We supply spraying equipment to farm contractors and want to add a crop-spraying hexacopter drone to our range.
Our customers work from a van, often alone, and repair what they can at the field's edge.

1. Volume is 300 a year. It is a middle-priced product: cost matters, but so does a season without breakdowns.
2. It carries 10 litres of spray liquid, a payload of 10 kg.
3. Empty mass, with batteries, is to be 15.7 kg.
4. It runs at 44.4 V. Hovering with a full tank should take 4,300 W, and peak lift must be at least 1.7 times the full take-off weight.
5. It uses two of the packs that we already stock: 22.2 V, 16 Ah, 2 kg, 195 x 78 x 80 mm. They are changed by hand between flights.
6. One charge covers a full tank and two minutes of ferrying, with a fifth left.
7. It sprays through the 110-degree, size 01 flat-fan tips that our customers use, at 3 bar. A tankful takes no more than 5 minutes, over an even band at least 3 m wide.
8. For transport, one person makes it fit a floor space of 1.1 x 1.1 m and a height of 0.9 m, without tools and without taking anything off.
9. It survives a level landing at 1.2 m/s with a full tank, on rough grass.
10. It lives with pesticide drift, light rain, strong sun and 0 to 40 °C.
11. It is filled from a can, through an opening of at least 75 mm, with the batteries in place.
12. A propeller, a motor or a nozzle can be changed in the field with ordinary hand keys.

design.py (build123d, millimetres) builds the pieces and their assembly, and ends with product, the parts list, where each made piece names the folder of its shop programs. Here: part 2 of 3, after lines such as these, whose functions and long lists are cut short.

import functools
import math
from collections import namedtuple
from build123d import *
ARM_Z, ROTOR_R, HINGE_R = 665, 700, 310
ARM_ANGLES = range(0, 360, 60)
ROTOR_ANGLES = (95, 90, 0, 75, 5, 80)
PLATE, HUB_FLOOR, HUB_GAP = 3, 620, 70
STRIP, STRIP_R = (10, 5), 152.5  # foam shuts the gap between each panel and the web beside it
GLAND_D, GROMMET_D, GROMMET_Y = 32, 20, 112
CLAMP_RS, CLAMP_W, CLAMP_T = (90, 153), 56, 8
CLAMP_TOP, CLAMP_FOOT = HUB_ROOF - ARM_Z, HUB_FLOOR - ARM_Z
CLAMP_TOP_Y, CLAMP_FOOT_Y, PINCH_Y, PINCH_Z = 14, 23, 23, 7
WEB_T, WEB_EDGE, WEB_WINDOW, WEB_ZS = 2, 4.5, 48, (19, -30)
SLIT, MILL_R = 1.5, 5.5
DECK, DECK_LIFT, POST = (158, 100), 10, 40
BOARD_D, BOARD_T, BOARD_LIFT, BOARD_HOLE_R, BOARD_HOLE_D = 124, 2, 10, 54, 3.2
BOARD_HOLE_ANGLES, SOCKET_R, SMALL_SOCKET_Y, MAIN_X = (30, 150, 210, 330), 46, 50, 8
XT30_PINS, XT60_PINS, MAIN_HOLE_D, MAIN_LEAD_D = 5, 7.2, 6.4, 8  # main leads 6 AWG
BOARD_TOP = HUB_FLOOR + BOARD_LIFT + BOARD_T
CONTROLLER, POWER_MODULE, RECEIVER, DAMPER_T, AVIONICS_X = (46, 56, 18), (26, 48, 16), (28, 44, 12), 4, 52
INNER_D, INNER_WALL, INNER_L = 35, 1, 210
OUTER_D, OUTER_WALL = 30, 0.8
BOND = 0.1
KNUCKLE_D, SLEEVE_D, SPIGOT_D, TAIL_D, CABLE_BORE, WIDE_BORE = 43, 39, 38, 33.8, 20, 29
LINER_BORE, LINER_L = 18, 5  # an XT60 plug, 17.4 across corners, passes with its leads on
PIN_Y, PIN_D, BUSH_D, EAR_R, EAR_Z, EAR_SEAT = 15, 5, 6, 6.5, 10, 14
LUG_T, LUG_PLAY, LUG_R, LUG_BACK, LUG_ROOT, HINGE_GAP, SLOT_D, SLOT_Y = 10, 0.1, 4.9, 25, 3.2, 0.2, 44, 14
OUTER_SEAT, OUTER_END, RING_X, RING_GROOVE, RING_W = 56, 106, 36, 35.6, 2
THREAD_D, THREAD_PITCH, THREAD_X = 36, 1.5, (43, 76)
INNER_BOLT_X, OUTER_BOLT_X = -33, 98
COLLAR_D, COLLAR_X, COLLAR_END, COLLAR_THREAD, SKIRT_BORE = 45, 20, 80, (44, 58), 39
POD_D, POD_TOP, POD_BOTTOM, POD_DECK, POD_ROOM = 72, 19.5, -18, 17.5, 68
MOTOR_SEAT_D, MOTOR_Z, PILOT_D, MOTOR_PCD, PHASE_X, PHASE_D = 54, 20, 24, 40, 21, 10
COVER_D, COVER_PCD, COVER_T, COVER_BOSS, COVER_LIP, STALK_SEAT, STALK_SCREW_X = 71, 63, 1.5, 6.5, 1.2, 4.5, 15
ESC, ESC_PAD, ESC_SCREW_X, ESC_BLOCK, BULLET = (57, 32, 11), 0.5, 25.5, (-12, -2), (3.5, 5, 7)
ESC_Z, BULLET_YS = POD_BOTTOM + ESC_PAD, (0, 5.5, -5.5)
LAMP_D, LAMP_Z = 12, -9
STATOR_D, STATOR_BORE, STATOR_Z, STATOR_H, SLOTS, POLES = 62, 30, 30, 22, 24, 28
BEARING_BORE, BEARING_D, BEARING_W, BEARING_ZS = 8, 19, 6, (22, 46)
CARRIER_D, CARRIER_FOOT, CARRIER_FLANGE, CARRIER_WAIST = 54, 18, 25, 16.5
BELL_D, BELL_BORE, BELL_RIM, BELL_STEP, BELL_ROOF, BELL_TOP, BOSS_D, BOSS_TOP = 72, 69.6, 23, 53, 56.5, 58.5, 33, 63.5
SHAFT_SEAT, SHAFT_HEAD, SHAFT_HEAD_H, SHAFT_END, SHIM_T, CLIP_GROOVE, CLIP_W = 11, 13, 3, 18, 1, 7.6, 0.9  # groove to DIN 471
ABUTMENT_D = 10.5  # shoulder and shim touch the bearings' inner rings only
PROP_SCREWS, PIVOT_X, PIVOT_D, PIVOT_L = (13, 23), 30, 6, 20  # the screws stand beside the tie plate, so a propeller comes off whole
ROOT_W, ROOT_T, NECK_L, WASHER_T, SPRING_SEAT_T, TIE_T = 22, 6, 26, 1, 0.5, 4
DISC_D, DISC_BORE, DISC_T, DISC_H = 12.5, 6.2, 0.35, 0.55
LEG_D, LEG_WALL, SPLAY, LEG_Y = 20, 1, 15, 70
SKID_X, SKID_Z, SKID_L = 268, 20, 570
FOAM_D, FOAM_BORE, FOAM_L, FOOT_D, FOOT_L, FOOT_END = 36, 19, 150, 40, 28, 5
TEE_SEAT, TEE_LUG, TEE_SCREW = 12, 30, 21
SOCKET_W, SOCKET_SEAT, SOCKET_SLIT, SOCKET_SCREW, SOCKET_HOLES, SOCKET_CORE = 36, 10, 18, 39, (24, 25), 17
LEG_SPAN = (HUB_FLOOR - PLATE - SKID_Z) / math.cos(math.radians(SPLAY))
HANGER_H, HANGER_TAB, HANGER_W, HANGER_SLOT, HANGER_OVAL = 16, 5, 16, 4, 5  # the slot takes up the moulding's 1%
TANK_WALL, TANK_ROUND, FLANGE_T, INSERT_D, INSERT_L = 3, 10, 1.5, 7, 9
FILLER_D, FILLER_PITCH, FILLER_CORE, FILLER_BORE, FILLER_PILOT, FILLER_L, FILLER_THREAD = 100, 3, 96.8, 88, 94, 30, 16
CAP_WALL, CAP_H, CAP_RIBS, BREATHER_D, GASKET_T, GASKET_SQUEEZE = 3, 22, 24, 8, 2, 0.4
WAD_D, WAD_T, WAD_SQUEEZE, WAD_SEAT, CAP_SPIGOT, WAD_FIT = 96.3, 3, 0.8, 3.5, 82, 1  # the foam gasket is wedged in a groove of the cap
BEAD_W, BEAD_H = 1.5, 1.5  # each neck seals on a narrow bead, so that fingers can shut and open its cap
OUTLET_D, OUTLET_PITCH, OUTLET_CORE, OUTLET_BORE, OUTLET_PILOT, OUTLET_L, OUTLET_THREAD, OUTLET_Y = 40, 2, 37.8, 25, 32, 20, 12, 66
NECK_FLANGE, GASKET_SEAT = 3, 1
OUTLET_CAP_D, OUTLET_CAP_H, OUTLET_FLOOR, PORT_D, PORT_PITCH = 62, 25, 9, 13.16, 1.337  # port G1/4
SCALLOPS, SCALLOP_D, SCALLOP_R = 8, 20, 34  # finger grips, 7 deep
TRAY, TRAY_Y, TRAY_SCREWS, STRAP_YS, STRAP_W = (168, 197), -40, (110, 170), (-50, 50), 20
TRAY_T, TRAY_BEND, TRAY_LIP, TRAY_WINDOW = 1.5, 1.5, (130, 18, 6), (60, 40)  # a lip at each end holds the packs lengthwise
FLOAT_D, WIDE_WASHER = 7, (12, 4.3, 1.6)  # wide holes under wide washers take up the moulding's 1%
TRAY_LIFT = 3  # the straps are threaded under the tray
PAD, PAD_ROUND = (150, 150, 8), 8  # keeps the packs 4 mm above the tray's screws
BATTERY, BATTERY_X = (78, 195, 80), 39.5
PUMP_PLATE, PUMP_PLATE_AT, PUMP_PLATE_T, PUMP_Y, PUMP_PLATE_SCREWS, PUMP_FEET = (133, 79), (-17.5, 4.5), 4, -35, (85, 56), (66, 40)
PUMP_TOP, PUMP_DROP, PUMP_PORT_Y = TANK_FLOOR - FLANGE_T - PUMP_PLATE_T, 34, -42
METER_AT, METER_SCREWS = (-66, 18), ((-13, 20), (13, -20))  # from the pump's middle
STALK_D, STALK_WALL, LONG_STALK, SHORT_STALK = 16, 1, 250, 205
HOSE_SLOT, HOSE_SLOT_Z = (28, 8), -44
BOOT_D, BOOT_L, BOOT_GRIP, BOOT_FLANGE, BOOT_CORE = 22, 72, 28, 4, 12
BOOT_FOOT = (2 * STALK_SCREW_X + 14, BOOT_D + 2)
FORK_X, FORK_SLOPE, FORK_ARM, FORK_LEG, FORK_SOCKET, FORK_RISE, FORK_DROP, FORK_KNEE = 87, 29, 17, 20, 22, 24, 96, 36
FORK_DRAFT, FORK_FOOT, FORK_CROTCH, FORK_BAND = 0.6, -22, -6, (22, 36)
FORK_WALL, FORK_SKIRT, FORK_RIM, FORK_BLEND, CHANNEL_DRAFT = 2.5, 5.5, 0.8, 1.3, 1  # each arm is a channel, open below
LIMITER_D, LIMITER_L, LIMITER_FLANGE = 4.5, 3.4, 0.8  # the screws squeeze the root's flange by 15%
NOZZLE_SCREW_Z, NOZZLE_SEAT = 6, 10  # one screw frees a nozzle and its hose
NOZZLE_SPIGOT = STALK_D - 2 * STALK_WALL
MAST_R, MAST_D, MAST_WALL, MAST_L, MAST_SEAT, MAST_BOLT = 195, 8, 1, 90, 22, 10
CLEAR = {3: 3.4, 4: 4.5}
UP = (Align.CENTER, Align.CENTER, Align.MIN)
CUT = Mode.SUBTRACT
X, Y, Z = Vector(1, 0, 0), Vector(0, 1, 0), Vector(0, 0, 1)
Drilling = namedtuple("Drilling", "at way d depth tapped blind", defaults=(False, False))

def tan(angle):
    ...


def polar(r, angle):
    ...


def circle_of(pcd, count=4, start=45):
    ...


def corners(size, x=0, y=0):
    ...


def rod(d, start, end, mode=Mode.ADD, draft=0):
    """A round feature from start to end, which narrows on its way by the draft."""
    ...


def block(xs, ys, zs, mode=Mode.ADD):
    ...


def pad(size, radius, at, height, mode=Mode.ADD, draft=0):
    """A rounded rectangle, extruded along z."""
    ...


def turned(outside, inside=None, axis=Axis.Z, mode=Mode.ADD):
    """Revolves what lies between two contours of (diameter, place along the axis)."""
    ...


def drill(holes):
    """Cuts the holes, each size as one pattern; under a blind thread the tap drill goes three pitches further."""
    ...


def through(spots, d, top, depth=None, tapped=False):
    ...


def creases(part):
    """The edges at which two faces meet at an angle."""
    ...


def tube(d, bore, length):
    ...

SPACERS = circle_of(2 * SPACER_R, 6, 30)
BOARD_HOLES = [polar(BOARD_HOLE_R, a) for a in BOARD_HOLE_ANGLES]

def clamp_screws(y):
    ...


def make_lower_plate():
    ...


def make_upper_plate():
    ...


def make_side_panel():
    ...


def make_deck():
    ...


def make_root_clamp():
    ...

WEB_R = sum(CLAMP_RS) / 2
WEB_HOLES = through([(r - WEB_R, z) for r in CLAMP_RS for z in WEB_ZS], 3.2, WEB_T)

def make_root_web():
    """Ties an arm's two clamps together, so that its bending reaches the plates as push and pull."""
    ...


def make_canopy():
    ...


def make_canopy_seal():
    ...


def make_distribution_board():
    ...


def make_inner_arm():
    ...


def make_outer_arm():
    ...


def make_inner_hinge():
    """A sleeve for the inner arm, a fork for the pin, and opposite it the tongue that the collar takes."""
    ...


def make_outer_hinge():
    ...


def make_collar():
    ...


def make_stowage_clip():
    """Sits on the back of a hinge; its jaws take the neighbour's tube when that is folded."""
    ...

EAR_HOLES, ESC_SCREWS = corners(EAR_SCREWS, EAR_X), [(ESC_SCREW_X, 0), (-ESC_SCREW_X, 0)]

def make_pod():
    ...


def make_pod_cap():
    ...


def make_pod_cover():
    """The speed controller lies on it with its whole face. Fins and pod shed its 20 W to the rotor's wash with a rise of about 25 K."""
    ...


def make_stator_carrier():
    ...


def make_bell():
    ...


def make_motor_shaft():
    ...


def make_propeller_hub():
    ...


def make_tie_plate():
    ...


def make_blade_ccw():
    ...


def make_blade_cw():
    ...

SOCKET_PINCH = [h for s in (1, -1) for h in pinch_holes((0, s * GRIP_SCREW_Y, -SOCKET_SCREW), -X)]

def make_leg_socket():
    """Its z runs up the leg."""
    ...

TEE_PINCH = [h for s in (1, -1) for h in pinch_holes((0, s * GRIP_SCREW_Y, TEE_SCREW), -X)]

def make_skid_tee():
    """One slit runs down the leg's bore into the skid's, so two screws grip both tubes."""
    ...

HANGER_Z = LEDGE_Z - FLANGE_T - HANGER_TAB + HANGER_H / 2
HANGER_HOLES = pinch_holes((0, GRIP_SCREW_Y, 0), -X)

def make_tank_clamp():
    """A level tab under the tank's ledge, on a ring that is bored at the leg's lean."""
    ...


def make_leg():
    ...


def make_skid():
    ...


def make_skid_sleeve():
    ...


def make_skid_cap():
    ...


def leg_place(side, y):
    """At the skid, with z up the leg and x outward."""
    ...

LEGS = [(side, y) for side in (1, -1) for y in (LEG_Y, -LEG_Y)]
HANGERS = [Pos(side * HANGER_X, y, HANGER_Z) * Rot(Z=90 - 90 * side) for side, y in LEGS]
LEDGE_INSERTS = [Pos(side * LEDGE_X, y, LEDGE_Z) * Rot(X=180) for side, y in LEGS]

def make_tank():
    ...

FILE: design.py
def neck_contours(d, pitch, bore, pilot, length, threaded):
    """A neck that is spun into its hole until it welds; z = 0 lies on the tank's skin."""
    relief = d - 1.5 * pitch
    return ([(pilot - 1.2, -TANK_WALL), (pilot - 0.2, 0.5 - TANK_WALL), (pilot - 0.2, 0), (d + 8, 0), (d + 8, NECK_FLANGE), (relief, NECK_FLANGE),
             (relief, length - threaded), (d, length - threaded), (d, length - BEAD_H - pitch / 2), (d - pitch, length - BEAD_H),
             (bore + 2 * BEAD_W + 1, length - BEAD_H), (bore + 2 * BEAD_W, length)], [(bore, -TANK_WALL), (bore, length)])


FILLER_NECK = neck_contours(FILLER_D, FILLER_PITCH, FILLER_BORE, FILLER_PILOT, FILLER_L, FILLER_THREAD)
OUTLET_NECK = neck_contours(OUTLET_D, OUTLET_PITCH, OUTLET_BORE, OUTLET_PILOT, OUTLET_L, OUTLET_THREAD)


def make_filler_neck():
    with BuildPart() as neck:
        turned(*FILLER_NECK)
    return neck.part


def make_outlet_neck():
    with BuildPart() as neck:
        turned(*OUTLET_NECK)
    return neck.part


def make_filler_cap():
    """z = 0 is the face that bears on the gasket."""
    outside = FILLER_D + 2 * CAP_WALL + 1
    with BuildPart() as cap:
        rod(outside, (0, 0, CAP_WALL - CAP_H), (0, 0, CAP_WALL), draft=1)
        chamfer(cap.edges().sort_by(Axis.Z)[-1], 2.5)
        with BuildSketch(Plane.XY.offset(CAP_WALL - CAP_H)), PolarLocations(outside / 2, CAP_RIBS):
            Rectangle(3, 2)  # grip
        extrude(amount=CAP_H - CAP_WALL, taper=1)
        turned([(30, CAP_WALL), (29.6, CAP_WALL + 6)], [(26.4, CAP_WALL), (26.8, CAP_WALL + 6)])  # guards the breather
        rod(FILLER_D, (0, 0, -CAP_H), (0, 0, -WAD_SEAT), CUT)
        rod(WAD_D, (0, 0, -WAD_SEAT), (0, 0, 0), CUT)
        turned([(CAP_SPIGOT, -WAD_T), (CAP_SPIGOT, 0)], [(CAP_SPIGOT - 3.4, -WAD_T), (CAP_SPIGOT - 3.6, 0)])
        rod(BREATHER_D, (0, 0, 0), (0, 0, CAP_WALL), CUT)
    return cap.part


def make_filler_gasket():
    return tube(WAD_D + WAD_FIT, CAP_SPIGOT - WAD_FIT, WAD_T)


OUTLET_CAP = ([(OUTLET_CAP_D - 4, 0), (OUTLET_CAP_D, 2), (OUTLET_CAP_D, OUTLET_CAP_H - 0.5), (OUTLET_CAP_D - 1, OUTLET_CAP_H)],
              [(PORT_D, 0), (PORT_D, OUTLET_FLOOR), (OUTLET_CORE, OUTLET_FLOOR), (OUTLET_CORE, OUTLET_FLOOR + GASKET_SEAT),
               (OUTLET_D, OUTLET_FLOOR + GASKET_SEAT),
               (OUTLET_D, OUTLET_CAP_H - 0.5), (OUTLET_D + 1, OUTLET_CAP_H)])


def make_outlet_cap():
    with BuildPart() as cap:
        turned(*OUTLET_CAP)
        drill(through(circle_of(2 * SCALLOP_R, SCALLOPS, 0), SCALLOP_D, OUTLET_CAP_H))
    return cap.part


STRAP_X = BATTERY_X + BATTERY[0] / 2


def tray_floor():
    with BuildSketch(mode=Mode.PRIVATE) as floor:
        RectangleRounded(TRAY[0], TRAY[1] - 4 * TRAY_BEND, 14)
        with Locations([(s * (STRAP_X + 10), y) for s in (1, -1) for y in STRAP_YS]):
            RectangleRounded(20, STRAP_W + 8, 3.5, mode=CUT)  # the straps pass here
        with GridLocations(2 * BATTERY_X - 10, TRAY_WINDOW[1] + 12, 2, 3):
            RectangleRounded(*TRAY_WINDOW, 8, mode=CUT)
        with Locations(corners(TRAY_SCREWS)):
            Circle(FLOAT_D / 2, mode=CUT)
    return floor.sketch


def make_battery_tray():
    with BuildPart() as tray:
        with BuildSketch(Plane.YZ) as section:
            RectangleRounded(TRAY[1] + 2 * TRAY_T, 4 * TRAY_LIP[1], TRAY_BEND + TRAY_T, align=(Align.CENTER, Align.MIN))
            offset(amount=-TRAY_T, mode=CUT)
            Rectangle(2 * TRAY[1], 2 * TRAY_LIP[1], mode=Mode.INTERSECT)
            Rectangle(TRAY[1] - 4 * TRAY_BEND, TRAY_LIP[1], mode=CUT)
        extrude(section.sketch, TRAY_LIP[0] / 2, both=True)
        fillet(tray.edges().filter_by(Axis.Y).group_by(Axis.Z)[-1], TRAY_LIP[2])
        extrude(tray_floor(), TRAY_T)
    return tray.part


def make_battery_pad():
    with BuildPart() as grip:
        pad(PAD[:2], PAD_ROUND, (0, 0, 0), PAD[2])
    return grip.part


METER_HOLES = [(METER_AT[0] + x, METER_AT[1] + y) for x, y in METER_SCREWS]
PUMP_PLATE_TAPS = through(corners(PUMP_FEET), 4, PUMP_PLATE_T, tapped=True) + through(METER_HOLES, 3, PUMP_PLATE_T, tapped=True)
PUMP_PLATE_HOLES = through(corners(PUMP_PLATE_SCREWS), FLOAT_D, PUMP_PLATE_T) + PUMP_PLATE_TAPS


def make_pump_plate():
    with BuildPart() as plate:
        pad(PUMP_PLATE, 6, (*PUMP_PLATE_AT, 0), PUMP_PLATE_T)
        pad((54, 63), 6, (0, PUMP_PLATE_AT[1], 0), PUMP_PLATE_T, CUT)
        pad((20, 56), 6, (METER_AT[0] - 3, 0, 0), PUMP_PLATE_T, CUT)
        drill(PUMP_PLATE_HOLES)
    return plate.part


# ---------------------------------------------------------------- stalks and mast
def make_stalk_root():
    with BuildPart() as boot:
        with BuildSketch():
            SlotOverall(*BOOT_FOOT)
        extrude(amount=-BOOT_FLANGE)
        rod(BOOT_D, (0, 0, 0), (0, 0, -BOOT_L))
        rod(BOOT_CORE, (0, 0, 0), (0, 0, -BOOT_L), CUT)
        rod(STALK_D - 0.4, (0, 0, BOOT_GRIP - BOOT_L), (0, 0, -BOOT_L), CUT)
        drill(through([(STALK_SCREW_X, 0), (-STALK_SCREW_X, 0)], LIMITER_D, 0, BOOT_FLANGE))
    return boot.part


STALK_HOLES = [Drilling((-STALK_D / 2, 0, NOZZLE_SCREW_Z - LONG_STALK), X, CLEAR[3], 2)]


def make_long_stalk():
    with BuildPart() as stalk:
        turned([(STALK_D, -LONG_STALK), (STALK_D, 0)], [(NOZZLE_SPIGOT, -LONG_STALK), (NOZZLE_SPIGOT, 0)])
        with BuildSketch(Plane.YZ), Locations((0, HOSE_SLOT_Z)):
            SlotOverall(*HOSE_SLOT, rotation=90)  # the hose goes in here
        extrude(amount=-STALK_D, mode=CUT)
        drill(STALK_HOLES)
    return stalk.part


def make_short_stalk():
    return tube(STALK_D, NOZZLE_SPIGOT, -SHORT_STALK)


FORK_POSTS = [Drilling((0, 0, FORK_RISE), -Z, FORK_SOCKET, FORK_RISE - FORK_FOOT),
              *through([(FORK_X, 0), (-FORK_X, 0)], FORK_LEG + 1, -FORK_KNEE, FORK_DROP - FORK_KNEE)]
FORK_BORES = [Drilling((0, 0, FORK_RISE), -Z, STALK_D + 0.55, FORK_RISE), *through([(FORK_X, 0), (-FORK_X, 0)], 8, -FORK_KNEE, 3),
              Drilling((0, 0, FORK_FOOT), Z, STALK_D + 0.5, -FORK_FOOT - FORK_WALL, blind=True),
              *[Drilling((s * FORK_X, 0, -FORK_DROP), Z, NOZZLE_SPIGOT + 0.3, FORK_DROP - FORK_KNEE - 3, blind=True) for s in (1, -1)]]


def drafted(feature):
    """A post or a bore; the end of a blind one is rounded."""
    with BuildPart(mode=Mode.PRIVATE) as cone:
        rod(feature.d, feature.at, Vector(feature.at) + feature.way * feature.depth, draft=FORK_DRAFT)
        if feature.blind:
            fillet(cone.edges().sort_by(Axis(feature.at, feature.way))[-1], FORK_BLEND)
    return cone.part


def fork_arm(side):
    """Across an arm at its root, with z along it and y upward."""
    return Plane(Pos(0, 0, FORK_CROTCH) * Rot(Z=90 - 90 * side) * Rot(Y=FORK_SLOPE) * Location(Plane.YZ))


FORK_ARM_L = FORK_X / math.cos(math.radians(FORK_SLOPE))


def arch(d, draft=0):
    """A half round on a skirt, which widens by the draft."""
    x, y = polar(d / 2, draft)
    foot = x + (y + FORK_SKIRT) * tan(draft)
    with BuildSketch(mode=Mode.PRIVATE) as plan:
        with BuildLine():
            ThreePointArc((x, y), (0, d / 2), (-x, y))
            Polyline((-x, y), (-foot, -FORK_SKIRT), (foot, -FORK_SKIRT), (x, y))
        make_face()
    return plan.sketch


def fork_channel():
    return arch(FORK_ARM - 2 * FORK_WALL, CHANNEL_DRAFT)


def fork_section(d):
    outside, channel = arch(d), fork_channel()
    with BuildSketch(mode=Mode.PRIVATE) as section:
        add(outside)
        add(channel, mode=CUT)
        fillet(section.vertices().group_by(Axis.Y)[0], FORK_RIM)
    return section.sketch


def make_fork():
    """z = 0 is the seat of the stalk's end."""
    arms = [fork_arm(side) for side in (1, -1)]
    with BuildPart() as fork:
        for arm in arms:
            extrude(arm * fork_section(FORK_ARM), FORK_ARM_L, dir=arm.z_dir)
        add([drafted(post) for post in FORK_POSTS])
        fillet([edge for edge in creases(fork.part) if edge.geom_type != GeomType.CIRCLE], FORK_BLEND)
        for arm in arms:
            extrude(arm.offset(FORK_BAND[0]) * fork_section(FORK_ARM + 2), FORK_BAND[1] - FORK_BAND[0], dir=arm.z_dir)
        add([drafted(bore) for bore in FORK_BORES], mode=CUT)
        drill([Drilling((x, 0, NOZZLE_SCREW_Z - FORK_DROP), Y, CLEAR[3], FORK_LEG) for x in (FORK_X, -FORK_X)])
    return fork.part


def make_mast_foot():
    with BuildPart() as foot:
        rod(INNER_D + 7, (-8, 0, 0), (8, 0, 0))
        rod(MAST_D + 6, (0, 0, 0), (0, 0, MAST_SEAT + 22))
        block((-8, 8), (-5, 5), (-31, 0))
        rod(INNER_D + 0.1, (-8, 0, 0), (8, 0, 0), CUT)
        rod(MAST_D + 0.2, (0, 0, MAST_SEAT), (0, 0, MAST_SEAT + 22), CUT)
        block((-8, 8), (-SLIT / 2, SLIT / 2), (-31, 0), CUT)
        for z in (-26, MAST_SEAT + MAST_BOLT):
            rod(CLEAR[3], (0, -8, z), (0, 8, z), CUT)
    return foot.part


MAST_HOLES = [Drilling((0, -MAST_D / 2, MAST_BOLT), Y, 3.2, MAST_D)]


def make_mast():
    with BuildPart() as mast:
        add(tube(MAST_D, MAST_D - 2 * MAST_WALL, MAST_L))
        drill(MAST_HOLES)
    return mast.part


# ---------------------------------------------------------------- standard parts
def key_socket(across, top, depth):
    with BuildSketch(Plane.XY.offset(top), mode=Mode.PRIVATE) as key:
        RegularPolygon(across / 2, 6, major_radius=False)
    extrude(key.sketch, -depth, mode=CUT)


def make_cap_screw(d, length):
    """ISO 4762"""
    head = 1.5 * d + 1
    with BuildPart() as screw:
        turned([(d, -length), (d, 0), (head, 0), (head, d)])
        key_socket(d / 2 + 1, d, d / 2)
    return screw.part


def make_button_screw(d, length):
    """ISO 7380"""
    with BuildPart() as screw:
        turned([(d, -length), (d, 0), (1.9 * d, 0), (1.9 * d, 0.1 * d), (0.85 * d, 0.55 * d)])
        key_socket(d / 2 + 0.5, 0.55 * d, d / 3)
    return screw.part


def make_shoulder_screw(d, length, thread, reach, head, height):
    with BuildPart() as screw:
        turned([(thread, -reach), (thread, 0), (d - 0.04, 0), (d - 0.04, length), (head, length), (head, length + height)])
        key_socket(3, length + height, 2.4)
    return screw.part


def make_locknut(d):
    """ISO 10511"""
    across, hexagon, height = {3: (5.5, 2.4, 4), 4: (7, 3.2, 5), 5: (8, 4.7, 6.2)}[d]
    with BuildPart() as nut:
        with BuildSketch():
            RegularPolygon(across / 2, 6, major_radius=False, rotation=30)
        extrude(amount=hexagon)
        Cylinder(across / 2 - 0.2, height, align=UP)
        Cylinder(d / 2, height, align=UP, mode=CUT)
    return nut.part


def make_standoff(length, stud=0):
    with BuildPart() as standoff:
        with BuildSketch():
            RegularPolygon(2.75, 6, major_radius=False)
        extrude(amount=length)
        rod(3, (0, 0, length), (0, 0, length - 8), CUT)
        rod(3, (0, 0, 0), (0, 0, -stud or 8), Mode.ADD if stud else CUT)
    return standoff.part


def make_circlip():
    """DIN 471, 8 x 0.8"""
    with BuildPart() as clip:
        with BuildSketch():
            with Locations((0, 0.3)):
                Circle(CLIP_GROOVE / 2 + 1.2)
            with Locations((0, -4.3)):
                Rectangle(6.6, 4)
                Rectangle(1.8, 6, mode=CUT)
            with Locations((2.1, -5.2), (-2.1, -5.2)):
                Circle(0.6, mode=CUT)
            Circle(CLIP_GROOVE / 2, mode=CUT)
        extrude(amount=0.8)
    return clip.part


def make_o_ring():
    with BuildPart() as ring:
        Torus((RING_GROOVE + 1.25) / 2, 0.75)
    return ring.part


GROMMET_BORE, GROMMET_RIM, GROMMET_LIP = 15, 25, 2


def make_grommet():
    with BuildPart() as grommet:
        with Locations((0, 0, GROMMET_LIP / 2), (0, 0, -PLATE - GROMMET_LIP / 2)):
            Cylinder(GROMMET_RIM / 2, GROMMET_LIP)
        fillet(grommet.edges(), 0.4 * GROMMET_LIP)
        rod(GROMMET_D, (0, 0, -PLATE), (0, 0, 0))
        drill(through([(0, 0)], GROMMET_BORE, GROMMET_LIP, PLATE + 2 * GROMMET_LIP))
        fillet(grommet.edges().filter_by(GeomType.CIRCLE).filter_by(lambda e: abs(e.radius - GROMMET_BORE / 2) < 0.01), 0.2 * GROMMET_LIP)
    return grommet.part


def make_lead_grip():
    with BuildPart() as grip:
        turned([(GLAND_D, -2), (GLAND_D + 2, 0), (GLAND_D, 0), (GLAND_D, PLATE), (GLAND_D + 6, PLATE), (GLAND_D + 6, PLATE + 2)])
        drill(through([(MAIN_X, 0), (-MAIN_X, 0)], MAIN_LEAD_D - 0.2, PLATE + 2, PLATE + 4))
    return grip.part


def make_disc_spring():
    """DIN 2093, at its fitted height"""
    with BuildPart() as disc:
        turned([(DISC_D, 0), (DISC_D, DISC_T)], [(DISC_BORE, DISC_H - DISC_T), (DISC_BORE, DISC_H)])
    return disc.part


def make_arm_sleeve():
    with BuildPart() as liner:
        add(tube(CABLE_BORE - BOND, LINER_BORE, LINER_L))
        fillet(liner.edges().filter_by(GeomType.CIRCLE).filter_by(lambda e: abs(e.radius - LINER_BORE / 2) < 0.01), 0.8)
    return liner.part


def make_root_bush():
    with BuildPart() as bush:
        end = LIMITER_L + LIMITER_FLANGE
        turned([(LIMITER_D, 0), (LIMITER_D, LIMITER_L), (7.8, LIMITER_L), (7.8, end)], [(3.2, 0), (3.2, end)])
    return bush.part


def make_tank_insert():
    with BuildPart() as insert:
        turned([(INSERT_D, -INSERT_L), (INSERT_D, 0), (12, 0), (12, FLANGE_T)])
        rod(4, (0, 0, FLANGE_T), (0, 0, 1 - INSERT_L), CUT)
    return insert.part


def make_cable_tie(d, hose=0):
    """Drawn tight round a tube, and round a hose beside it at +x."""
    with BuildPart() as tie:
        with BuildSketch():
            with Locations((-d / 2 - 2.5, 0)):
                Rectangle(4.5, 5)
            for band, mode in ((1, Mode.ADD), (0, CUT)):
                Circle(d / 2 + band, mode=mode)
                if hose:
                    lean = math.degrees(math.acos((d - hose) / (d + hose)))
                    (a, b), (c, e) = polar(d / 2 + band, lean), polar(hose / 2 + band, lean)
                    Polygon((a, b), (a, -b), ((d + hose) / 2 + c, -e), ((d + hose) / 2 + c, e), align=None, mode=mode)
                    with Locations(((d + hose) / 2, 0)):
                        Circle(hose / 2 + band, mode=mode)
        extrude(amount=2.4, both=True)
    return tie.part


# ---------------------------------------------------------------- bought units
def make_stator():
    with BuildPart() as stator:
        with BuildSketch():
            Circle(STATOR_D / 2)
            with PolarLocations(0, SLOTS):
                Polygon((19, 1.3), (29.5, 2.6), (29.9, 0.9), (32, 0.9), (32, -0.9), (29.9, -0.9), (29.5, -2.6), (19, -1.3), align=None, mode=CUT)
            Circle(STATOR_BORE / 2, mode=CUT)
        extrude(amount=STATOR_H)
    return stator.part


def make_winding():
    with BuildPart() as winding:
        with BuildSketch(Plane.XY.offset(-3)), PolarLocations(0, SLOTS, 180 / SLOTS):
            Polygon((19.5, -2.4), (29, -3.6), (29, 3.6), (19.5, 2.4), align=None)
        extrude(amount=STATOR_H + 6)
        with BuildSketch(), PolarLocations(24, SLOTS, 180 / SLOTS):
            Rectangle(12, 2.6)
        extrude(amount=STATOR_H, mode=CUT)
        turned([(41, -2.5), (41, -0.5)], [(35, -2.5), (35, -0.5)])  # the wires from coil to coil
    return winding.part


def make_magnet_ring():
    with BuildPart() as ring:
        turned([(BELL_BORE - BOND, STATOR_Z - 1), (BELL_BORE - BOND, BELL_STEP)], [(66.4, STATOR_Z - 1), (66.4, BELL_STEP)])
        with BuildSketch(Plane.XY.offset(STATOR_Z)), PolarLocations(STATOR_D / 2 + 1.4, POLES):
            Rectangle(2, 5.6)
        extrude(amount=STATOR_H)
    return ring.part


def make_speed_controller():
    top = ESC_Z + ESC[2]
    with BuildPart() as unit:
        pad(ESC[:2], 4, (0, 0, ESC_Z), ESC[2])
        block(ESC_BLOCK, (-9, 9), (top, 6))
        for s in (1, -1):
            rod(8, (-26, s * 12, top + 3), (ESC_BLOCK[0] - 1, s * 12, top + 3))
        drill([Drilling((x, y, ESC_Z), Z, 3, 6) for x, y in ESC_SCREWS] + [Drilling((ESC_BLOCK[1], y, 0), -X, BULLET[0], BULLET[2]) for y in BULLET_YS])
    return unit.part


def make_thermal_pad():
    with BuildPart() as sheet:
        pad(ESC[:2], 4, (0, 0, 0), ESC_PAD)
        drill(through(ESC_SCREWS, CLEAR[3], ESC_PAD))
    return sheet.part


def make_phase_plug():
    pin, grip, length = BULLET
    with BuildPart() as plug:
        turned([(pin + 0.04, -length), (pin + 0.04, 0), (grip, 0), (grip, length)])
    return plug.part


def make_lamp():
    with BuildPart() as lamp:
        turned([(LAMP_D - BOND, -5), (LAMP_D - BOND, 0), (19, 0), (19, 7), (13, 11)])
    return lamp.part


def make_case(size, radius=3):
    with BuildPart() as case:
        pad(size[:2], radius, (0, 0, 0), size[2])
        chamfer(case.edges().group_by(Axis.Z)[-1], 1)
    return case.part


ARM_PORTS, PUMP_PORT, METER_PORT, ANTENNA_PORT = ((18, -1), (16, 1), (-16, 1), (-18, -1), (-10, -1), (10, -1)), (9, 1), (2, 1), (-7, 1)
PORT_Z, PLUG_IN = 8, 3


def end_port(x, side):
    return Pos(x, side * CONTROLLER[1] / 2, PORT_Z) * Rot(X=-90 * side)


def side_port(side):
    return Rot(Z=-90 * side) * Pos(0, CONTROLLER[0] / 2, PORT_Z) * Rot(X=-90)


# Each kind of plug has its own width, so that none fits another's port.
PORTS = {"Signal plug": (5, [*(end_port(*port) for port in (*ARM_PORTS, PUMP_PORT, METER_PORT)), side_port(1)]),
         "Antenna plug": (9, [end_port(*ANTENNA_PORT)]), "Supply plug": (12, [side_port(-1)])}


def make_signal_plug(kind):
    with BuildPart() as plug:
        keyed_body(PORTS[kind][0] + 0.04, 4.04, -PLUG_IN, PLUG_IN)
    return plug.part


def make_flight_controller():
    with BuildPart() as controller:
        add(make_case(CONTROLLER))
        for width, ports in PORTS.values():
            with BuildPart(mode=Mode.PRIVATE) as socket:
                keyed_body(width, 4, -PLUG_IN, 0)
            with Locations(ports):
                add(socket.part, mode=CUT)
    return controller.part


def make_receiver():
    with BuildPart() as receiver:
        add(make_case(RECEIVER))
        for y in (16, -16):
            rod(2, (0, y, RECEIVER[2]), (0, y, POST - 5))  # aerial
    return receiver.part


def make_antenna():
    with BuildPart() as antenna:
        Cylinder(31, 17, align=UP)
        fillet(antenna.edges().sort_by(Axis.Z)[-1], 7)
        turned([(MAST_D + 6, -14), (MAST_D + 10, 0)], [(MAST_D + BOND, -14), (MAST_D + BOND, 0)])
    return antenna.part


def keyed_body(width, thick, z0, z1, mode=Mode.ADD):
    with BuildSketch(Plane.XY.offset(z0), mode=Mode.PRIVATE) as plan:
        Rectangle(width, thick)
        chamfer(plan.vertices().group_by(Axis.X)[0], thick / 4)
    extrude(plan.sketch, z1 - z0, mode=mode)


def make_power_socket(width, thick, length):
    with BuildPart() as socket:
        keyed_body(width, thick, 0, length / 2)
        keyed_body(width - 2, thick - 2, 0, length)
    return socket.part


def make_power_plug(width, thick, length):
    with BuildPart() as plug:
        keyed_body(width, thick, length / 2, 1.5 * length)
        keyed_body(width - 2.04, thick - 2.04, 0, length, CUT)
    return plug.part


def make_battery():
    with BuildPart() as battery:
        Box(*BATTERY, align=UP)
        fillet(battery.edges().filter_by(Axis.Y), 6)
        with BuildSketch(*[Plane((0, s * BATTERY[1] / 2, BATTERY[2] / 2), x_dir=X, z_dir=Y * s) for s in (1, -1)]):
            RectangleRounded(BATTERY[0] - 22, BATTERY[2] - 22, 9)
            Circle(9, mode=CUT)
        extrude(amount=-4, mode=CUT)
    return battery.part


def make_strap():
    height = TRAY_T + PAD[2] + BATTERY[2]
    with BuildPart() as strap:
        with BuildSketch(Plane.XZ) as loop:
            Rectangle(2 * STRAP_X, height, align=(Align.CENTER, Align.MIN))
            inside = fillet(loop.vertices().group_by(Axis.Y)[-1], 6)
            offset(amount=1.2)
            add(inside, mode=CUT)
        extrude(amount=STRAP_W / 2, both=True)
    return strap.part


def make_pump():
    port, outlet = Vector(0, PUMP_PORT_Y, -PUMP_DROP), Vector(METER_AT[0], PUMP_PORT_Y, -PUMP_DROP)
    with BuildPart() as pump:
        rod(48, (0, -12, -PUMP_DROP), (0, 57, -PUMP_DROP))
        pad((76, 54), 5, (0, 0, 0), -5)
        block((-14, 14), (-26, 26), (-PUMP_DROP, -5))
        with BuildSketch(Plane.XZ.offset(12)), Locations((0, -PUMP_DROP)):
            RectangleRounded(56, 52, 16)
        extrude(amount=44)
        rod(32, (0, -56, -PUMP_DROP), (0, -66, -PUMP_DROP), draft=10)
        for x, z in corners((36, 34), 0, -PUMP_DROP):
            rod(6, (x, -56, z), (x, -58, z))
        rod(19, port, port + X * 46)
        rod(16, port, outlet)
        rod(18, outlet - Y * 10, outlet + Y * 20)  # outlet elbow
        rod(44, (0, -12, -PUMP_DROP), (0, -28, -PUMP_DROP), CUT)
        rod(3, (0, -20, -PUMP_DROP), (0, -20, -2 * PUMP_DROP), CUT)  # weep hole
        rod(36, port - Y * 8, port + Y * 8, CUT)  # valve chamber
        rod(10.5, port, port + X * 46, CUT)
        rod(12.2, port + X * 30, port + X * 46, CUT)  # push-in, 12 mm
        rod(6.5, port, outlet, CUT)
        rod(8.2, outlet - Y * 5, outlet + Y * 20, CUT)
        rod(30, (0, -6, -PUMP_DROP), (0, 36, -PUMP_DROP), CUT)
        rod(8.06, (0, -12, -PUMP_DROP), (0, 44, -PUMP_DROP), CUT)
        drill(through(corners(PUMP_FEET), CLEAR[4], 0, 5))
    return pump.part


def make_pump_rotor():
    with BuildPart() as rotor:
        rod(8, (0, -20, 0), (0, 43, 0))
        rod(29, (0, -5.9, 0), (0, 35.9, 0))
        rod(38, (0, -18, -0.2), (0, -22, 0.2))  # wobble plate
    return rotor.part


def make_flowmeter():
    with BuildPart() as meter:
        pad((34, 48), 4, (0, 0, 0), -3)
        rod(32, (0, 0, 0), (0, 0, -PUMP_DROP - 11))
        rod(16, (0, -26, -PUMP_DROP), (0, 26, -PUMP_DROP))
        rod(8, (0, -26, -PUMP_DROP), (0, 26, -PUMP_DROP), CUT)
        drill(through(METER_SCREWS, CLEAR[3], 0, 3))
    return meter.part


BRANCH_YS, BRANCH_X = (23, 36), 20


def make_manifold():
    with BuildPart() as manifold:
        rod(8, (0, -14, 0), (0, 0, 0))
        rod(15, (0, 0, 0), (0, 44, 0))
        for d, mode in ((12, Mode.ADD), (6.2, CUT)):
            for y in BRANCH_YS:
                rod(d, (-BRANCH_X, y, 0), (BRANCH_X, y, 0), mode)
        rod(5.6, (0, -14, 0), (0, BRANCH_YS[1], 0), CUT)
    return manifold.part


def make_hose_tee():
    with BuildPart() as tee:
        for d, mode in ((12, Mode.ADD), (6.4, CUT)):
            rod(d, (-16, 0, 0), (16, 0, 0), mode)
            rod(d - 0.2, (0, 0, 0), (0, 0, 18), mode)
    return tee.part


UNION_L, UNION_STOP = 34, 2


def make_hose_union():
    with BuildPart() as union:
        end = UNION_L / 2
        turned([(12, 0), (12, end - 4), (10, end - 4), (10, end)], [(4, 0), (4, UNION_STOP), (6.1, UNION_STOP), (6.1, end)])
        mirror(about=Plane.XY)
    return union.part


ELBOW_DROP, ELBOW_REACH = 18, 28


def make_outlet_elbow():
    with BuildPart() as elbow:
        with BuildSketch():
            RegularPolygon(10.5, 6, major_radius=False)
        extrude(amount=-6)
        rod(PORT_D, (0, 0, 0), (0, 0, 7))
        rod(20, (0, 0, 0), (0, 0, -ELBOW_DROP - 11))
        rod(19, (0, 0, -ELBOW_DROP), (ELBOW_REACH, 0, -ELBOW_DROP))
        rod(8.5, (0, 0, 7), (0, 0, -ELBOW_DROP), CUT)
        rod(12.2, (-2, 0, -ELBOW_DROP), (ELBOW_REACH, 0, -ELBOW_DROP), CUT)
    return elbow.part


def make_strainer():
    with BuildPart() as strainer:
        turned([(OUTLET_D - 2.5, 0), (OUTLET_D - 2.5, GASKET_T), (OUTLET_BORE + 0.4, GASKET_T), (OUTLET_BORE + 0.4, 5), (20, 30), (0, 30)],
               [(22, 0), (18, 29), (0, 29)])
        with BuildSketch(Plane.XY.offset(6)), PolarLocations(11, 8):
            Rectangle(8, 3)
        extrude(amount=18, mode=CUT)  # the mesh lies in these windows
    return strainer.part


def make_breather():
    with BuildPart() as valve:
        turned([(BREATHER_D, -CAP_WALL - 3), (BREATHER_D + 1.5, -CAP_WALL), (BREATHER_D, -CAP_WALL), (BREATHER_D, 0), (18, 0), (12, 4)],
               [(1.5, -CAP_WALL - 3), (1.5, 4)])
    return valve.part


NOZZLE_END, VALVE_Z = -48, -17


def make_nozzle_body():
    with BuildPart() as body:
        turned([(17, NOZZLE_END), (17, -36), (FORK_LEG, -36), (FORK_LEG, 0), (NOZZLE_SPIGOT - 0.3, 0),
                (NOZZLE_SPIGOT - 0.3, 16), (12, 17), (12, NOZZLE_SEAT + 14)])
        rod(3, (-2.5, 0, NOZZLE_SCREW_Z), (-STALK_D, 0, NOZZLE_SCREW_Z), CUT)
        rod(19, (0, 0, VALVE_Z), (16, 0, VALVE_Z))
        rod(30, (13, 0, VALVE_Z), (29, 0, VALVE_Z))  # anti-drip diaphragm
        rod(18, (29, 0, VALVE_Z), (42, 0, VALVE_Z), draft=8)
        rod(6.2, (0, 0, NOZZLE_SEAT + 14), (0, 0, NOZZLE_SEAT), CUT)
        rod(3, (0, 0, NOZZLE_SEAT), (0, 0, NOZZLE_END), CUT)
        rod(11, (0, 0, NOZZLE_END + 20), (0, 0, NOZZLE_END), CUT)
    return body.part


def make_nozzle_strainer():
    with BuildPart() as strainer:
        turned([(15, -2), (15, 0), (9, 0), (9, 17)], [(7, -2), (7, 17)])
    return strainer.part


def make_nozzle_tip():
    with BuildPart() as tip:
        turned([(6, -15), (9, -13), (9, -5), (15, -5), (15, -2)], [(0.8, -15), (0.8, -13), (5, -11), (5, -2)])
        block((-5, 5), (-0.5, 0.5), (-15, -13.5), CUT)
    return tip.part


def make_nozzle_cap():
    with BuildPart() as cap:
        turned([(18, -10), (25, -5), (25, 12)])
        pad((35, 5), 2, (0, 0, -5), 13)
        turned([(9.2, -10), (9.2, -5), (17, -5), (17, 12)], mode=CUT)
    return cap.part


# ---------------------------------------------------------------- the list of pieces
ALLOY, ANODISED, NYLON, BLACK, MILKY = "aluminium 6061-T6", "black anodised", "PA6-GF30", "black plastic", "#f3f1e4 plastic"
LAMINATE = "phenolic laminate"
CARBON_TUBE = "aluminium 6061-T6"
GEAR_TUBE = "aluminium 7075-T6"  # a loaded landing at 1.5 m/s bends the skids to 460 MPa, under their yield
XT30, XT60, QS10 = (10, 5.2, 10), (15.5, 8, 16), (32, 15, 26)
TIE_ROOM = 7  # beside the tube, for a 6 mm hose


def made(make, material, finish, **more):
    return make, {"folder": make.__name__.removeprefix("make_"), "material": material, "finish": finish, **more}


def bought(name, make, *sizes, **more):
    return functools.partial(make, *sizes), {"bought": name, **more}


def thread(male, d, pitch, start, end, axis=Z, at=(0, 0, 0)):
    return {"male": male, "d": d, "pitch": pitch, "from": tuple(Vector(at) + axis * start), "to": tuple(Vector(at) + axis * end)}

def standoff(length, stud, grams):
    ends = [thread(False, 3, 0.5, length, length - 8), thread(bool(stud), 3, 0.5, 0, -stud or 8)]
    return bought(f"hexagon standoff M3 x {length}, {'male' if stud else 'female'}-female, aluminium", make_standoff, length, stud,
                  material="aluminium", finish=ANODISED, grams=grams, threads=ends if stud or length > 16 else [thread(False, 3, 0.5, 0, length)])


MOTOR_SET = "frameless brushless outrunner motor 6222, 160 KV, 24 slots, 28 poles, 44.4 V, 2000 W at the peak"
PUMP = "diaphragm pump with brushless motor and 12S controller, 36 to 52 V 60 W, 5 l/min, 3.5 bar, IP67"
NOZZLE = "flat-fan spray nozzle set 110-01 with anti-drip valve, strainer and quarter-turn cap"
TIE = dict(material="nylon", finish="white plastic", grams=1, flexible=True)
PLUG = dict(material="nylon", finish="white plastic")
STAINLESS = dict(material="stainless steel", finish="stainless steel")
PIECES = {
    "Lower plate": made(make_lower_plate, LAMINATE, BLACK),
    "Upper plate": made(make_upper_plate, LAMINATE, BLACK),
    "Side panel": made(make_side_panel, LAMINATE, BLACK),
    "Deck": made(make_deck, LAMINATE, BLACK),
    "Root clamp": made(make_root_clamp, ALLOY, ANODISED),
    "Root web": made(make_root_web, ALLOY, ANODISED),
    "Canopy": made(make_canopy, "ASA", "#f7dc4a plastic"),
    "Canopy seal": made(make_canopy_seal, "foam", "black foam"),
    "Distribution board": made(make_distribution_board, "FR4", "green plastic"),
    "Inner arm": made(make_inner_arm, ALLOY, ANODISED),
    "Outer arm": made(make_outer_arm, CARBON_TUBE, ANODISED),
    "Inner hinge": made(make_inner_hinge, ALLOY, ANODISED),
    "Outer hinge": made(make_outer_hinge, ALLOY, ANODISED, threads=[thread(True, THREAD_D, THREAD_PITCH, *THREAD_X, X)]),
    "Collar": made(make_collar, ALLOY, ANODISED, threads=[thread(False, THREAD_D, THREAD_PITCH, *COLLAR_THREAD, X)]),
    "Stowage clip": made(make_stowage_clip, "PA6", BLACK),
    "Pod": made(make_pod, "aluminium A380", "black paint"),
    "Pod cap": made(make_pod_cap, "aluminium A380", "black paint"),
    "Pod cover": made(make_pod_cover, ALLOY, ANODISED),
    "Stator carrier": made(make_stator_carrier, ALLOY, ANODISED),
    "Bell": made(make_bell, ALLOY, ANODISED),
    "Motor shaft": made(make_motor_shaft, "stainless steel 303", "stainless steel"),
    "Propeller hub": made(make_propeller_hub, ALLOY, ANODISED),
    "Tie plate": made(make_tie_plate, ALLOY, ANODISED),
    "Blade CCW": made(make_blade_ccw, NYLON, "#33363b plastic"),
    "Blade CW": made(make_blade_cw, NYLON, "#33363b plastic"),
    "Leg socket": made(make_leg_socket, ALLOY, ANODISED),
    "Skid tee": made(make_skid_tee, ALLOY, ANODISED),
    "Tank clamp": made(make_tank_clamp, ALLOY, ANODISED),
    "Leg": made(make_leg, GEAR_TUBE, ANODISED),
    "Skid": made(make_skid, GEAR_TUBE, ANODISED),
    "Skid sleeve": made(make_skid_sleeve, "foam", "#e3d9c8 foam"),
    "Skid cap": made(make_skid_cap, "rubber EPDM", "black rubber"),
    "Tank": made(make_tank, "HDPE", MILKY),
    "Filler neck": made(make_filler_neck, "HDPE", MILKY, threads=[thread(True, FILLER_D, FILLER_PITCH, FILLER_L - BEAD_H, FILLER_L - FILLER_THREAD)]),
    "Outlet neck": made(make_outlet_neck, "HDPE", MILKY, threads=[thread(True, OUTLET_D, OUTLET_PITCH, OUTLET_L - BEAD_H, OUTLET_L - OUTLET_THREAD)]),
    "Filler cap": made(make_filler_cap, "PP", BLACK, threads=[thread(False, FILLER_D, FILLER_PITCH, CAP_WALL - CAP_H, -WAD_SEAT - 5)]),
    "Filler gasket": made(make_filler_gasket, "foam", "white foam"),  # closed-cell polyethylene, as in the caps of chemical cans
    "Outlet cap": made(make_outlet_cap, "acetal (POM)", BLACK, threads=[thread(False, OUTLET_D, OUTLET_PITCH, OUTLET_CAP_H, OUTLET_FLOOR + 3),
                                                                        thread(False, PORT_D, PORT_PITCH, 0, OUTLET_FLOOR)]),
    "Battery tray": made(make_battery_tray, "aluminium 5052-H32", ANODISED),
    "Battery pad": made(make_battery_pad, "foam", "black foam"),
    "Pump plate": made(make_pump_plate, ALLOY, ANODISED),
    "Stalk root": made(make_stalk_root, "silicone", "black rubber"),
    "Long stalk": made(make_long_stalk, CARBON_TUBE, ANODISED),
    "Short stalk": made(make_short_stalk, CARBON_TUBE, ANODISED),
    "Fork": made(make_fork, NYLON, BLACK),
    "Mast foot": made(make_mast_foot, "PA12", BLACK),
    "Mast": made(make_mast, CARBON_TUBE, ANODISED),

    "Stator": bought(MOTOR_SET, make_stator, material="electrical steel", finish="dark grey paint", grams=212),
    "Winding": bought(MOTOR_SET, make_winding, material="copper", finish="copper", grams=89),
    "Magnet ring": bought(MOTOR_SET, make_magnet_ring, material="steel", finish="nickel", grams=104),
    "Bearing outer ring": bought("BEARING 698", tube, BEARING_D, 11.6, BEARING_W),
    "Bearing inner ring": bought("BEARING 698", tube, 11.5, BEARING_BORE, BEARING_W),
    "Shim": bought("inner-ring bearing spacer 8 x 10.5 x 1", tube, ABUTMENT_D, 8.1, SHIM_T, **STAINLESS, grams=0.28),
    "Circlip": bought("shaft circlip DIN 471 8 x 0.8, groove 7.6 x 0.9", make_circlip, material="stainless spring steel", finish="stainless steel",
                      grams=0.24, flexible=True),
    "Speed controller": bought("potted field-oriented speed controller, 12S 60 A, with 3.5 mm phase sockets", make_speed_controller, material="aluminium",
                               finish="dark green plastic", grams=60, threads=[thread(False, 3, 0.5, ESC_Z, ESC_Z + 6, at=spot) for spot in ESC_SCREWS]),
    "Thermal pad": bought("thermal pad 57 x 32 x 0.5, 3 W/m K", make_thermal_pad, material="silicone", finish="grey rubber", grams=2),
    "Phase plug": bought("insulated bullet plug 3.5 mm, 60 A", make_phase_plug, material="brass", finish=BLACK, grams=1),
    "Lead sleeve": bought("silicone sleeve grommet 10 x 8 x 7.5", tube, PHASE_D + 0.2, 8, CARRIER_FLANGE - POD_DECK,
                          material="silicone", finish="black rubber", grams=0.3),
    "Arm sleeve": bought("nylon cable bush 20 x 18 x 5, with rounded mouths", make_arm_sleeve, material="nylon", finish=BLACK, grams=0.3),
    "Lamp": bought("sealed LED position lamp 5 V 0.5 W", make_lamp, material="PC", finish="#c8f0ec plastic", grams=4),
    "Blade washer": bought("PTFE washer 6.2 x 18 x 1", tube, 18, DISC_BORE, WASHER_T, material="PTFE", finish="white plastic", grams=0.5),
    "Spring seat": bought("shim washer 6.2 x 18 x 0.5, stainless", tube, 18, DISC_BORE, SPRING_SEAT_T, **STAINLESS, grams=0.9),
    "Disc spring": bought("disc spring DIN 2093 C 12.5 x 6.2 x 0.35, free height 0.8, stainless", make_disc_spring,
                          material="stainless spring steel", finish="stainless steel", grams=0.25, flexible=True),
    "Blade bolt": bought("shoulder screw 6 x 20, M5, stainless A2-70", make_shoulder_screw, PIVOT_D, PIVOT_L, 5, 8, 10, 4.5,
                         **STAINLESS, grams=8.2, threads=[thread(True, 5, 0.8, 0, -8)]),
    "Hinge pin": bought("shoulder screw 5 x 20, M4, stainless", make_shoulder_screw, PIN_D, 2 * EAR_Z, 4, 7, 9, 4,
                        material="stainless steel", finish="stainless steel", grams=5.5, threads=[thread(True, 4, 0.7, 0, -7)]),
    "Hinge bush": bought("wrapped bronze plain bush 5 x 6 x 10", tube, BUSH_D + 0.03, PIN_D, LUG_T, material="phosphor bronze", finish="bronze", grams=0.8),
    "O-ring": bought("ORING 35x1.5", make_o_ring),
    "Spacer": standoff(HUB_GAP, 0, 4.6),
    "Deck standoff": standoff(DECK_LIFT, 8, 0.7),
    "Canopy post": standoff(POST, 8, 2.8),
    "Board standoff": standoff(BOARD_LIFT, 0, 0.5),
    "Sealing washer": bought("EPDM sealing washer 3 x 7 x 1", tube, 7, 3, 1, material="rubber EPDM", finish="black rubber", grams=0.04),
    "Grommet": bought("rubber grommet for a 20 mm hole, 20 x 15, 3 mm panel", make_grommet,
                      material="rubber", finish="black rubber", grams=2.17, flexible=True),
    "Lead grip": bought("slit strain-relief grommet for two 8 mm leads, 32 mm hole", make_lead_grip,
                        material="rubber EPDM", finish="black rubber", grams=6.5),
    "Panel seal": bought("self-adhesive EPDM foam strip 10 x 5", make_case, (STRIP[0], HUB_GAP, STRIP[1]), 1.5,
                         material="foam", finish="black foam", grams=0.3),
    "Arm socket": bought("XT60 power socket, 60 A", make_power_socket, *XT60, material="nylon", finish="yellow plastic", grams=3.5),
    "Arm plug": bought("XT60 power plug, 60 A", make_power_plug, *XT60, material="nylon", finish="yellow plastic", grams=3.5),
    "Small socket": bought("XT30 power socket, 15 A", make_power_socket, *XT30, material="nylon", finish="yellow plastic", grams=1),
    "Small plug": bought("XT30 power plug, 15 A", make_power_plug, *XT30, material="nylon", finish="yellow plastic", grams=1),
    "Battery socket": bought("QS10-S shrouded anti-spark power socket, 180 A, 400 A burst", make_power_socket, *QS10, material="nylon", finish=BLACK, grams=22),
    "Main plug": bought("QS10 shrouded power plug, 180 A, 400 A burst", make_power_plug, *QS10, material="nylon", finish=BLACK, grams=22),
    "Damping pad": bought("self-adhesive foam damping pad 40 x 50 x 4", make_case, (40, 50, DAMPER_T), material="foam", finish="grey foam", grams=2),
    "Flight controller": bought("agricultural flight controller with gyroscopes, accelerometers and barometer, 5 V 3 W", make_flight_controller,
                                material="aluminium", finish="dark grey paint", grams=85),
    "Power module": bought("power module, 12S to 5 V 3 A, fused, with voltage sensor", make_case, POWER_MODULE, material="aluminium", finish=ANODISED,
                           grams=40),
    "Receiver": bought("radio receiver 2.4 GHz, 5 V 1 W", make_receiver, material="ABS", finish="grey plastic", grams=20),
    "Antenna": bought("satellite antenna with compass, 5 V 0.5 W", make_antenna, material="ASA", finish="white plastic", grams=45),
    "Red battery": bought("lithium-polymer battery 6S 22.2 V 16 Ah 25 C, with protection and thermistor", make_battery, material="PC",
                          finish="#c8322a plastic", grams=2000),
    "Black battery": bought("lithium-polymer battery 6S 22.2 V 16 Ah 25 C, with protection and thermistor, black", make_battery, material="PC",
                            finish=BLACK, grams=2000),
    "Strap": bought("hook-and-loop battery strap 20 x 600", make_strap, material="fabric", finish="black fabric", grams=10, flexible=True),
    "Tank insert": bought("knurled blind heat-set insert M4 with flange, brass", make_tank_insert, material="brass", finish="brass", grams=3.3,
                          threads=[thread(False, 4, 0.7, FLANGE_T, -8)]),
    "Tray spacer": bought("aluminium round spacer M4 x 3, plain, outside 12", tube, *WIDE_WASHER[:2], TRAY_LIFT,
                          material="aluminium", finish="aluminium", grams=0.8),
    "Root bush": bought("flanged compression limiter M3, 4.5 x 3.4, stainless", make_root_bush,
                        material="stainless steel", finish="stainless steel", grams=0.4),
    "Signal plug": bought("keyed latching signal plug, 3 pins, 1.25 mm pitch", make_signal_plug, "Signal plug", **PLUG, grams=0.1),
    "Antenna plug": bought("keyed latching signal plug, 6 pins, 1.25 mm pitch", make_signal_plug, "Antenna plug", **PLUG, grams=0.2),
    "Supply plug": bought("keyed latching plug, 4 pins, 2 mm pitch, 3 A", make_signal_plug, "Supply plug", **PLUG, grams=0.3),
    "Breather": bought("snap-in breather valve for an 8 mm hole, FKM", make_breather, material="rubber FKM", finish="black rubber", grams=1.5),
    "Strainer": bought("tank strainer, 50 mesh stainless in an FKM sealing frame", make_strainer, material="rubber FKM", finish="grey rubber", grams=6),
    "Outlet elbow": bought("push-in swivel elbow G1/4 with FKM sealing ring, 12 mm tube, 10 bar", make_outlet_elbow, material="acetal", finish=BLACK,
                           grams=20, threads=[thread(True, PORT_D, PORT_PITCH, 0, 7)]),
    "Pump": bought(PUMP, make_pump, material="nylon", finish="#26282b plastic", grams=310),
    "Pump rotor": bought(PUMP, make_pump_rotor, material="stainless steel", finish="stainless steel", grams=80),
    "Flowmeter": bought("pulse flowmeter 0.2 to 6 l/min, 5 V, push-in 8 mm", make_flowmeter, material="acetal", finish=BLACK, grams=45),
    "Manifold": bought("plug-in double-tee manifold, 8 mm stem to four 6 mm tubes, 10 bar", make_manifold, material="acetal", finish=BLACK, grams=18),
    "Hose tee": bought("push-in tee, 6 mm tube, 10 bar", make_hose_tee, material="acetal", finish=BLACK, grams=6),
    "Hose union": bought("push-in straight union, 6 mm tube, 10 bar", make_hose_union, material="acetal", finish=BLACK, grams=4),
    "Nozzle body": bought(NOZZLE, make_nozzle_body, material="nylon", finish=BLACK, grams=24,
                          threads=[thread(False, 3, 0.5, 2.5, NOZZLE_SPIGOT / 2 - 0.15, -X, (0, 0, NOZZLE_SCREW_Z))]),  # in a brass insert
    "Nozzle strainer": bought(NOZZLE, make_nozzle_strainer, material="PP", finish="blue plastic", grams=1),
    "Nozzle tip": bought(NOZZLE, make_nozzle_tip, material="stainless steel", finish="stainless steel", grams=4),
    "Nozzle cap": bought(NOZZLE, make_nozzle_cap, material="acetal", finish="#0f9d6b plastic", grams=6),
    "Stalk tie": bought("cable tie 4.8 x 120, nylon", make_cable_tie, BOOT_D - 0.4, **TIE),
    "Union tie": bought("cable tie 4.8 x 140, nylon", make_cable_tie, BOOT_D - 0.4, 14.6, **TIE),
    "Leg tie": bought("cable tie 4.8 x 160, nylon", make_cable_tie, LEG_D, TIE_ROOM, **TIE),
    "Lead tie": bought("cable tie 4.8 x 120, nylon, black", make_cable_tie, LEG_D, TIE_ROOM, **{**TIE, "finish": BLACK}),
    "Arm tie": bought("cable tie 4.8 x 200, nylon, black", make_cable_tie, OUTER_D, TIE_ROOM, **{**TIE, "finish": BLACK}),
    "Fork tie": bought("cable tie 4.8 x 160, nylon, black", make_cable_tie, FORK_SOCKET, 12, **{**TIE, "finish": BLACK}),
    "Root tie": bought("cable tie 4.8 x 200, nylon", make_cable_tie, INNER_D, TIE_ROOM, **TIE),
    "Wide washer": bought("heavy plain washer DIN 7349, 4.3 x 12 x 1.6, stainless", tube, *WIDE_WASHER, **STAINLESS, grams=1.2),
    **{f"Locknut M{d}": bought(f"ISO10511 M{d}", make_locknut, d, finish="stainless steel") for d in (3, 4, 5)},
    **{f"Cap screw M{d}x{n}": bought(f"ISO4762 M{d}x{n}", make_cap_screw, d, n, finish="stainless steel")
       for d, n in ((3, 4), (3, 8), (3, 10), (3, 12), (3, 16), (3, 20), (4, 12))},
    **{f"Button screw M{d}x{n}": bought(f"ISO7380 M{d}x{n}", make_button_screw, d, n, finish="stainless steel")
       for d, n in ((3, 4), (3, 6), (3, 8), (3, 10), (4, 10), (4, 12))},
    "Shoulder plug": bought("ISO7380 M4x6", make_button_screw, 4, 6, finish="blackened steel"),
    "Limit screw": bought("ISO4026 M4x10", tube, 4, 2, -10, finish="stainless steel"),
}

# ---------------------------------------------------------------- where each copy stands, in the order of assembly
places = {piece: [] for piece in PIECES}
bodies, joins, joints, stops, limbs, followers, drives, cables = {"frame": []}, [], [], [], [], [], [], []
FLIP = Rot(X=180)


def stand(piece, at, body="frame"):
    places[piece].append(at)
    bodies.setdefault(body, []).append(name := f"{piece}-{len(places[piece])}")
    return name


def step(steps, names, way=None, travel=40, **how):
    steps.append({"put": names, **({"from": [round(v, 6) for v in way], "travel": travel} if way else {}), **how})


def put(steps, piece, at, way=None, travel=40, body="frame", join=None, **how):
    """One copy or a list of them, which come from that way; join is (copy, kind)."""
    names = [stand(piece, spot, body) for spot in (at if isinstance(at, list) else [at])]
    step(steps, names, way, travel, **how)
    joins.extend([name, *join] for name in names if join)
    return names if isinstance(at, list) else names[0]


def screw(steps, piece, spots, body="frame", travel=20):
    """Screws in metal threads go in with medium threadlocker, unless they have a locknut or touch the canopy."""
    return put(steps, piece, spots, Plane(spots[0]).z_dir, travel, body)


def group(steps, name, inner, way, travel):
    steps.append({"group": name, "steps": inner})
    step(steps, ["@" + name], way, travel)


def arm_place(angle, r=0):
    return Rot(Z=angle) * Pos(r, 0, ARM_Z)


def lay_hub_floor(steps):
    under = HUB_FLOOR - PLATE
    plate = put(steps, "Lower plate", Pos(0, 0, under))
    put(steps, "Grommet", Pos(0, GROMMET_Y, HUB_FLOOR), Z)
    put(steps, "Lead grip", Pos(0, 0, under), Z, join=(plate, "snap"))
    put(steps, "Board standoff", [Pos(x, y, HUB_FLOOR) for x, y in BOARD_HOLES], Z)
    screw(steps, "Button screw M3x8", [Pos(x, y, under) * FLIP for x, y in BOARD_HOLES])
    parts = []
    board = put(parts, "Distribution board", Pos(0, 0, BOARD_TOP - BOARD_T))
    put(parts, "Small socket", [Pos(0, s * SMALL_SOCKET_Y, BOARD_TOP) for s in (1, -1)], Z, join=(board, "solder"))
    put(parts, "Arm socket", [Rot(Z=a) * Pos(SOCKET_R, 0, BOARD_TOP) * Rot(Z=90) for a in ARM_ANGLES], Z, join=(board, "solder"))
    group(steps, "board", parts, Z, 40)
    screw(steps, "Button screw M3x6", [Pos(x, y, BOARD_TOP) for x, y in BOARD_HOLES])
    put(steps, "Spacer", [Pos(x, y, HUB_FLOOR) for x, y in SPACERS], Z)
    screw(steps, "Button screw M3x8", [Pos(x, y, under) * FLIP for x, y in SPACERS])
    clamps = []
    for k, angle in enumerate(ARM_ANGLES, 1):
        parts, web = [], arm_place(angle, WEB_R) * Pos(0, -CLAMP_W / 2) * Rot(X=90)
        plate = put(parts, "Root web", web)
        clamps += put(parts, "Root clamp", [arm_place(angle, r) for r in CLAMP_RS], -Plane(web).z_dir)
        screw(parts, "Button screw M3x8", [web * Pos(*h.at) for h in WEB_HOLES])
        put(parts, "Panel seal", web * Pos(STRIP_R - WEB_R, (CLAMP_TOP + CLAMP_FOOT) / 2, WEB_T), Plane(web).z_dir, join=(plate, "glue"))
        group(steps, f"arm root {k}", parts, Z, 80)
    screw(steps, "Button screw M3x10", [Pos(x, y, under) * FLIP for x, y in clamp_screws(CLAMP_FOOT_Y)])
    return clamps


def pinch(steps, at, holes):
    """Pinch screws on the thin tubes are tightened to 1.2 N m."""
    screw(steps, "Cap screw M4x12", [at * Location(Plane(h.at, z_dir=-h.way)) for h in holes if not h.tapped])


HANGER_AT = (HANGER_Z - SKID_Z) / math.cos(math.radians(SPLAY))


def float_screws(steps, seats):
    put(steps, "Wide washer", seats, Plane(seats[0]).z_dir, 20)
    screw(steps, "Button screw M4x12", [at * Pos(0, 0, WIDE_WASHER[2]) for at in seats])


def lay_landing_gear(steps):
    """The clamps slide up to the tank and are screwed to it before they are pinched, so that they take its sizes as moulded."""
    legs, tees = [], {}
    for side, y in LEGS:
        at = leg_place(side, y)
        top = at * Pos(0, 0, LEG_SPAN)
        socket = put(steps, "Leg socket", top, -Z)
        screw(steps, "Button screw M3x10", [Pos(a, b, HUB_FLOOR) for a, b in corners(SOCKET_HOLES, top.position.X, y)], travel=80)
        legs.append(put(steps, "Leg", at * Pos(0, 0, TEE_SEAT), -Plane(at).z_dir, 50, join=(socket, "clamp")))
        pinch(steps, top, SOCKET_PINCH)
    lay_tank(steps)
    for spot, leg, hanger in zip(LEGS, legs, HANGERS):
        put(steps, "Tank clamp", hanger, -Plane(leg_place(*spot)).z_dir, round(HANGER_AT) + 20, join=(leg, "clamp"))
    float_screws(steps, [at * Pos(0, 0, FLANGE_T + HANGER_TAB) for at in LEDGE_INSERTS])
    for spot, leg, hanger in zip(LEGS, legs, HANGERS):
        pinch(steps, hanger, HANGER_HOLES)
        tees[spot] = put(steps, "Skid tee", leg_place(*spot), -Plane(leg_place(*spot)).z_dir, 50, join=(leg, "clamp"))
    for side in (1, -1):
        skid = put(steps, "Skid", Pos(side * SKID_X, SKID_L / 2, SKID_Z) * Rot(X=90), Y, SKID_L)
        for s in (1, -1):
            joins.append([tees[side, s * LEG_Y], skid, "clamp"])
            pinch(steps, leg_place(side, s * LEG_Y), TEE_PINCH)
            mouth = Pos(side * SKID_X, s * (SKID_L / 2 + FOOT_END - FOOT_L), SKID_Z) * Rot(X=-90 * s)
            put(steps, "Skid sleeve", mouth * Pos(0, 0, -FOAM_L), Y * s, 200, join=(skid, "press"))
            put(steps, "Skid cap", mouth, Y * s, join=(skid, "press"))


COLLAR_TURN = 360 * (OUTER_BOLT_X - 2.75 - COLLAR_END) / THREAD_PITCH  # back to the side screws' heads
FOLD_AHEAD = 60  # the next arm is folded this far first, to make room


def stowed(k):
    """Collar run back, propeller across the arm, blades side by side above it."""
    return {f"collar {k}": COLLAR_TURN, f"rotor {k}": ARM_ANGLES[k - 1] + 90 - ROTOR_ANGLES[k - 1], f"blade {k}a": 90, f"blade {k}b": -90}
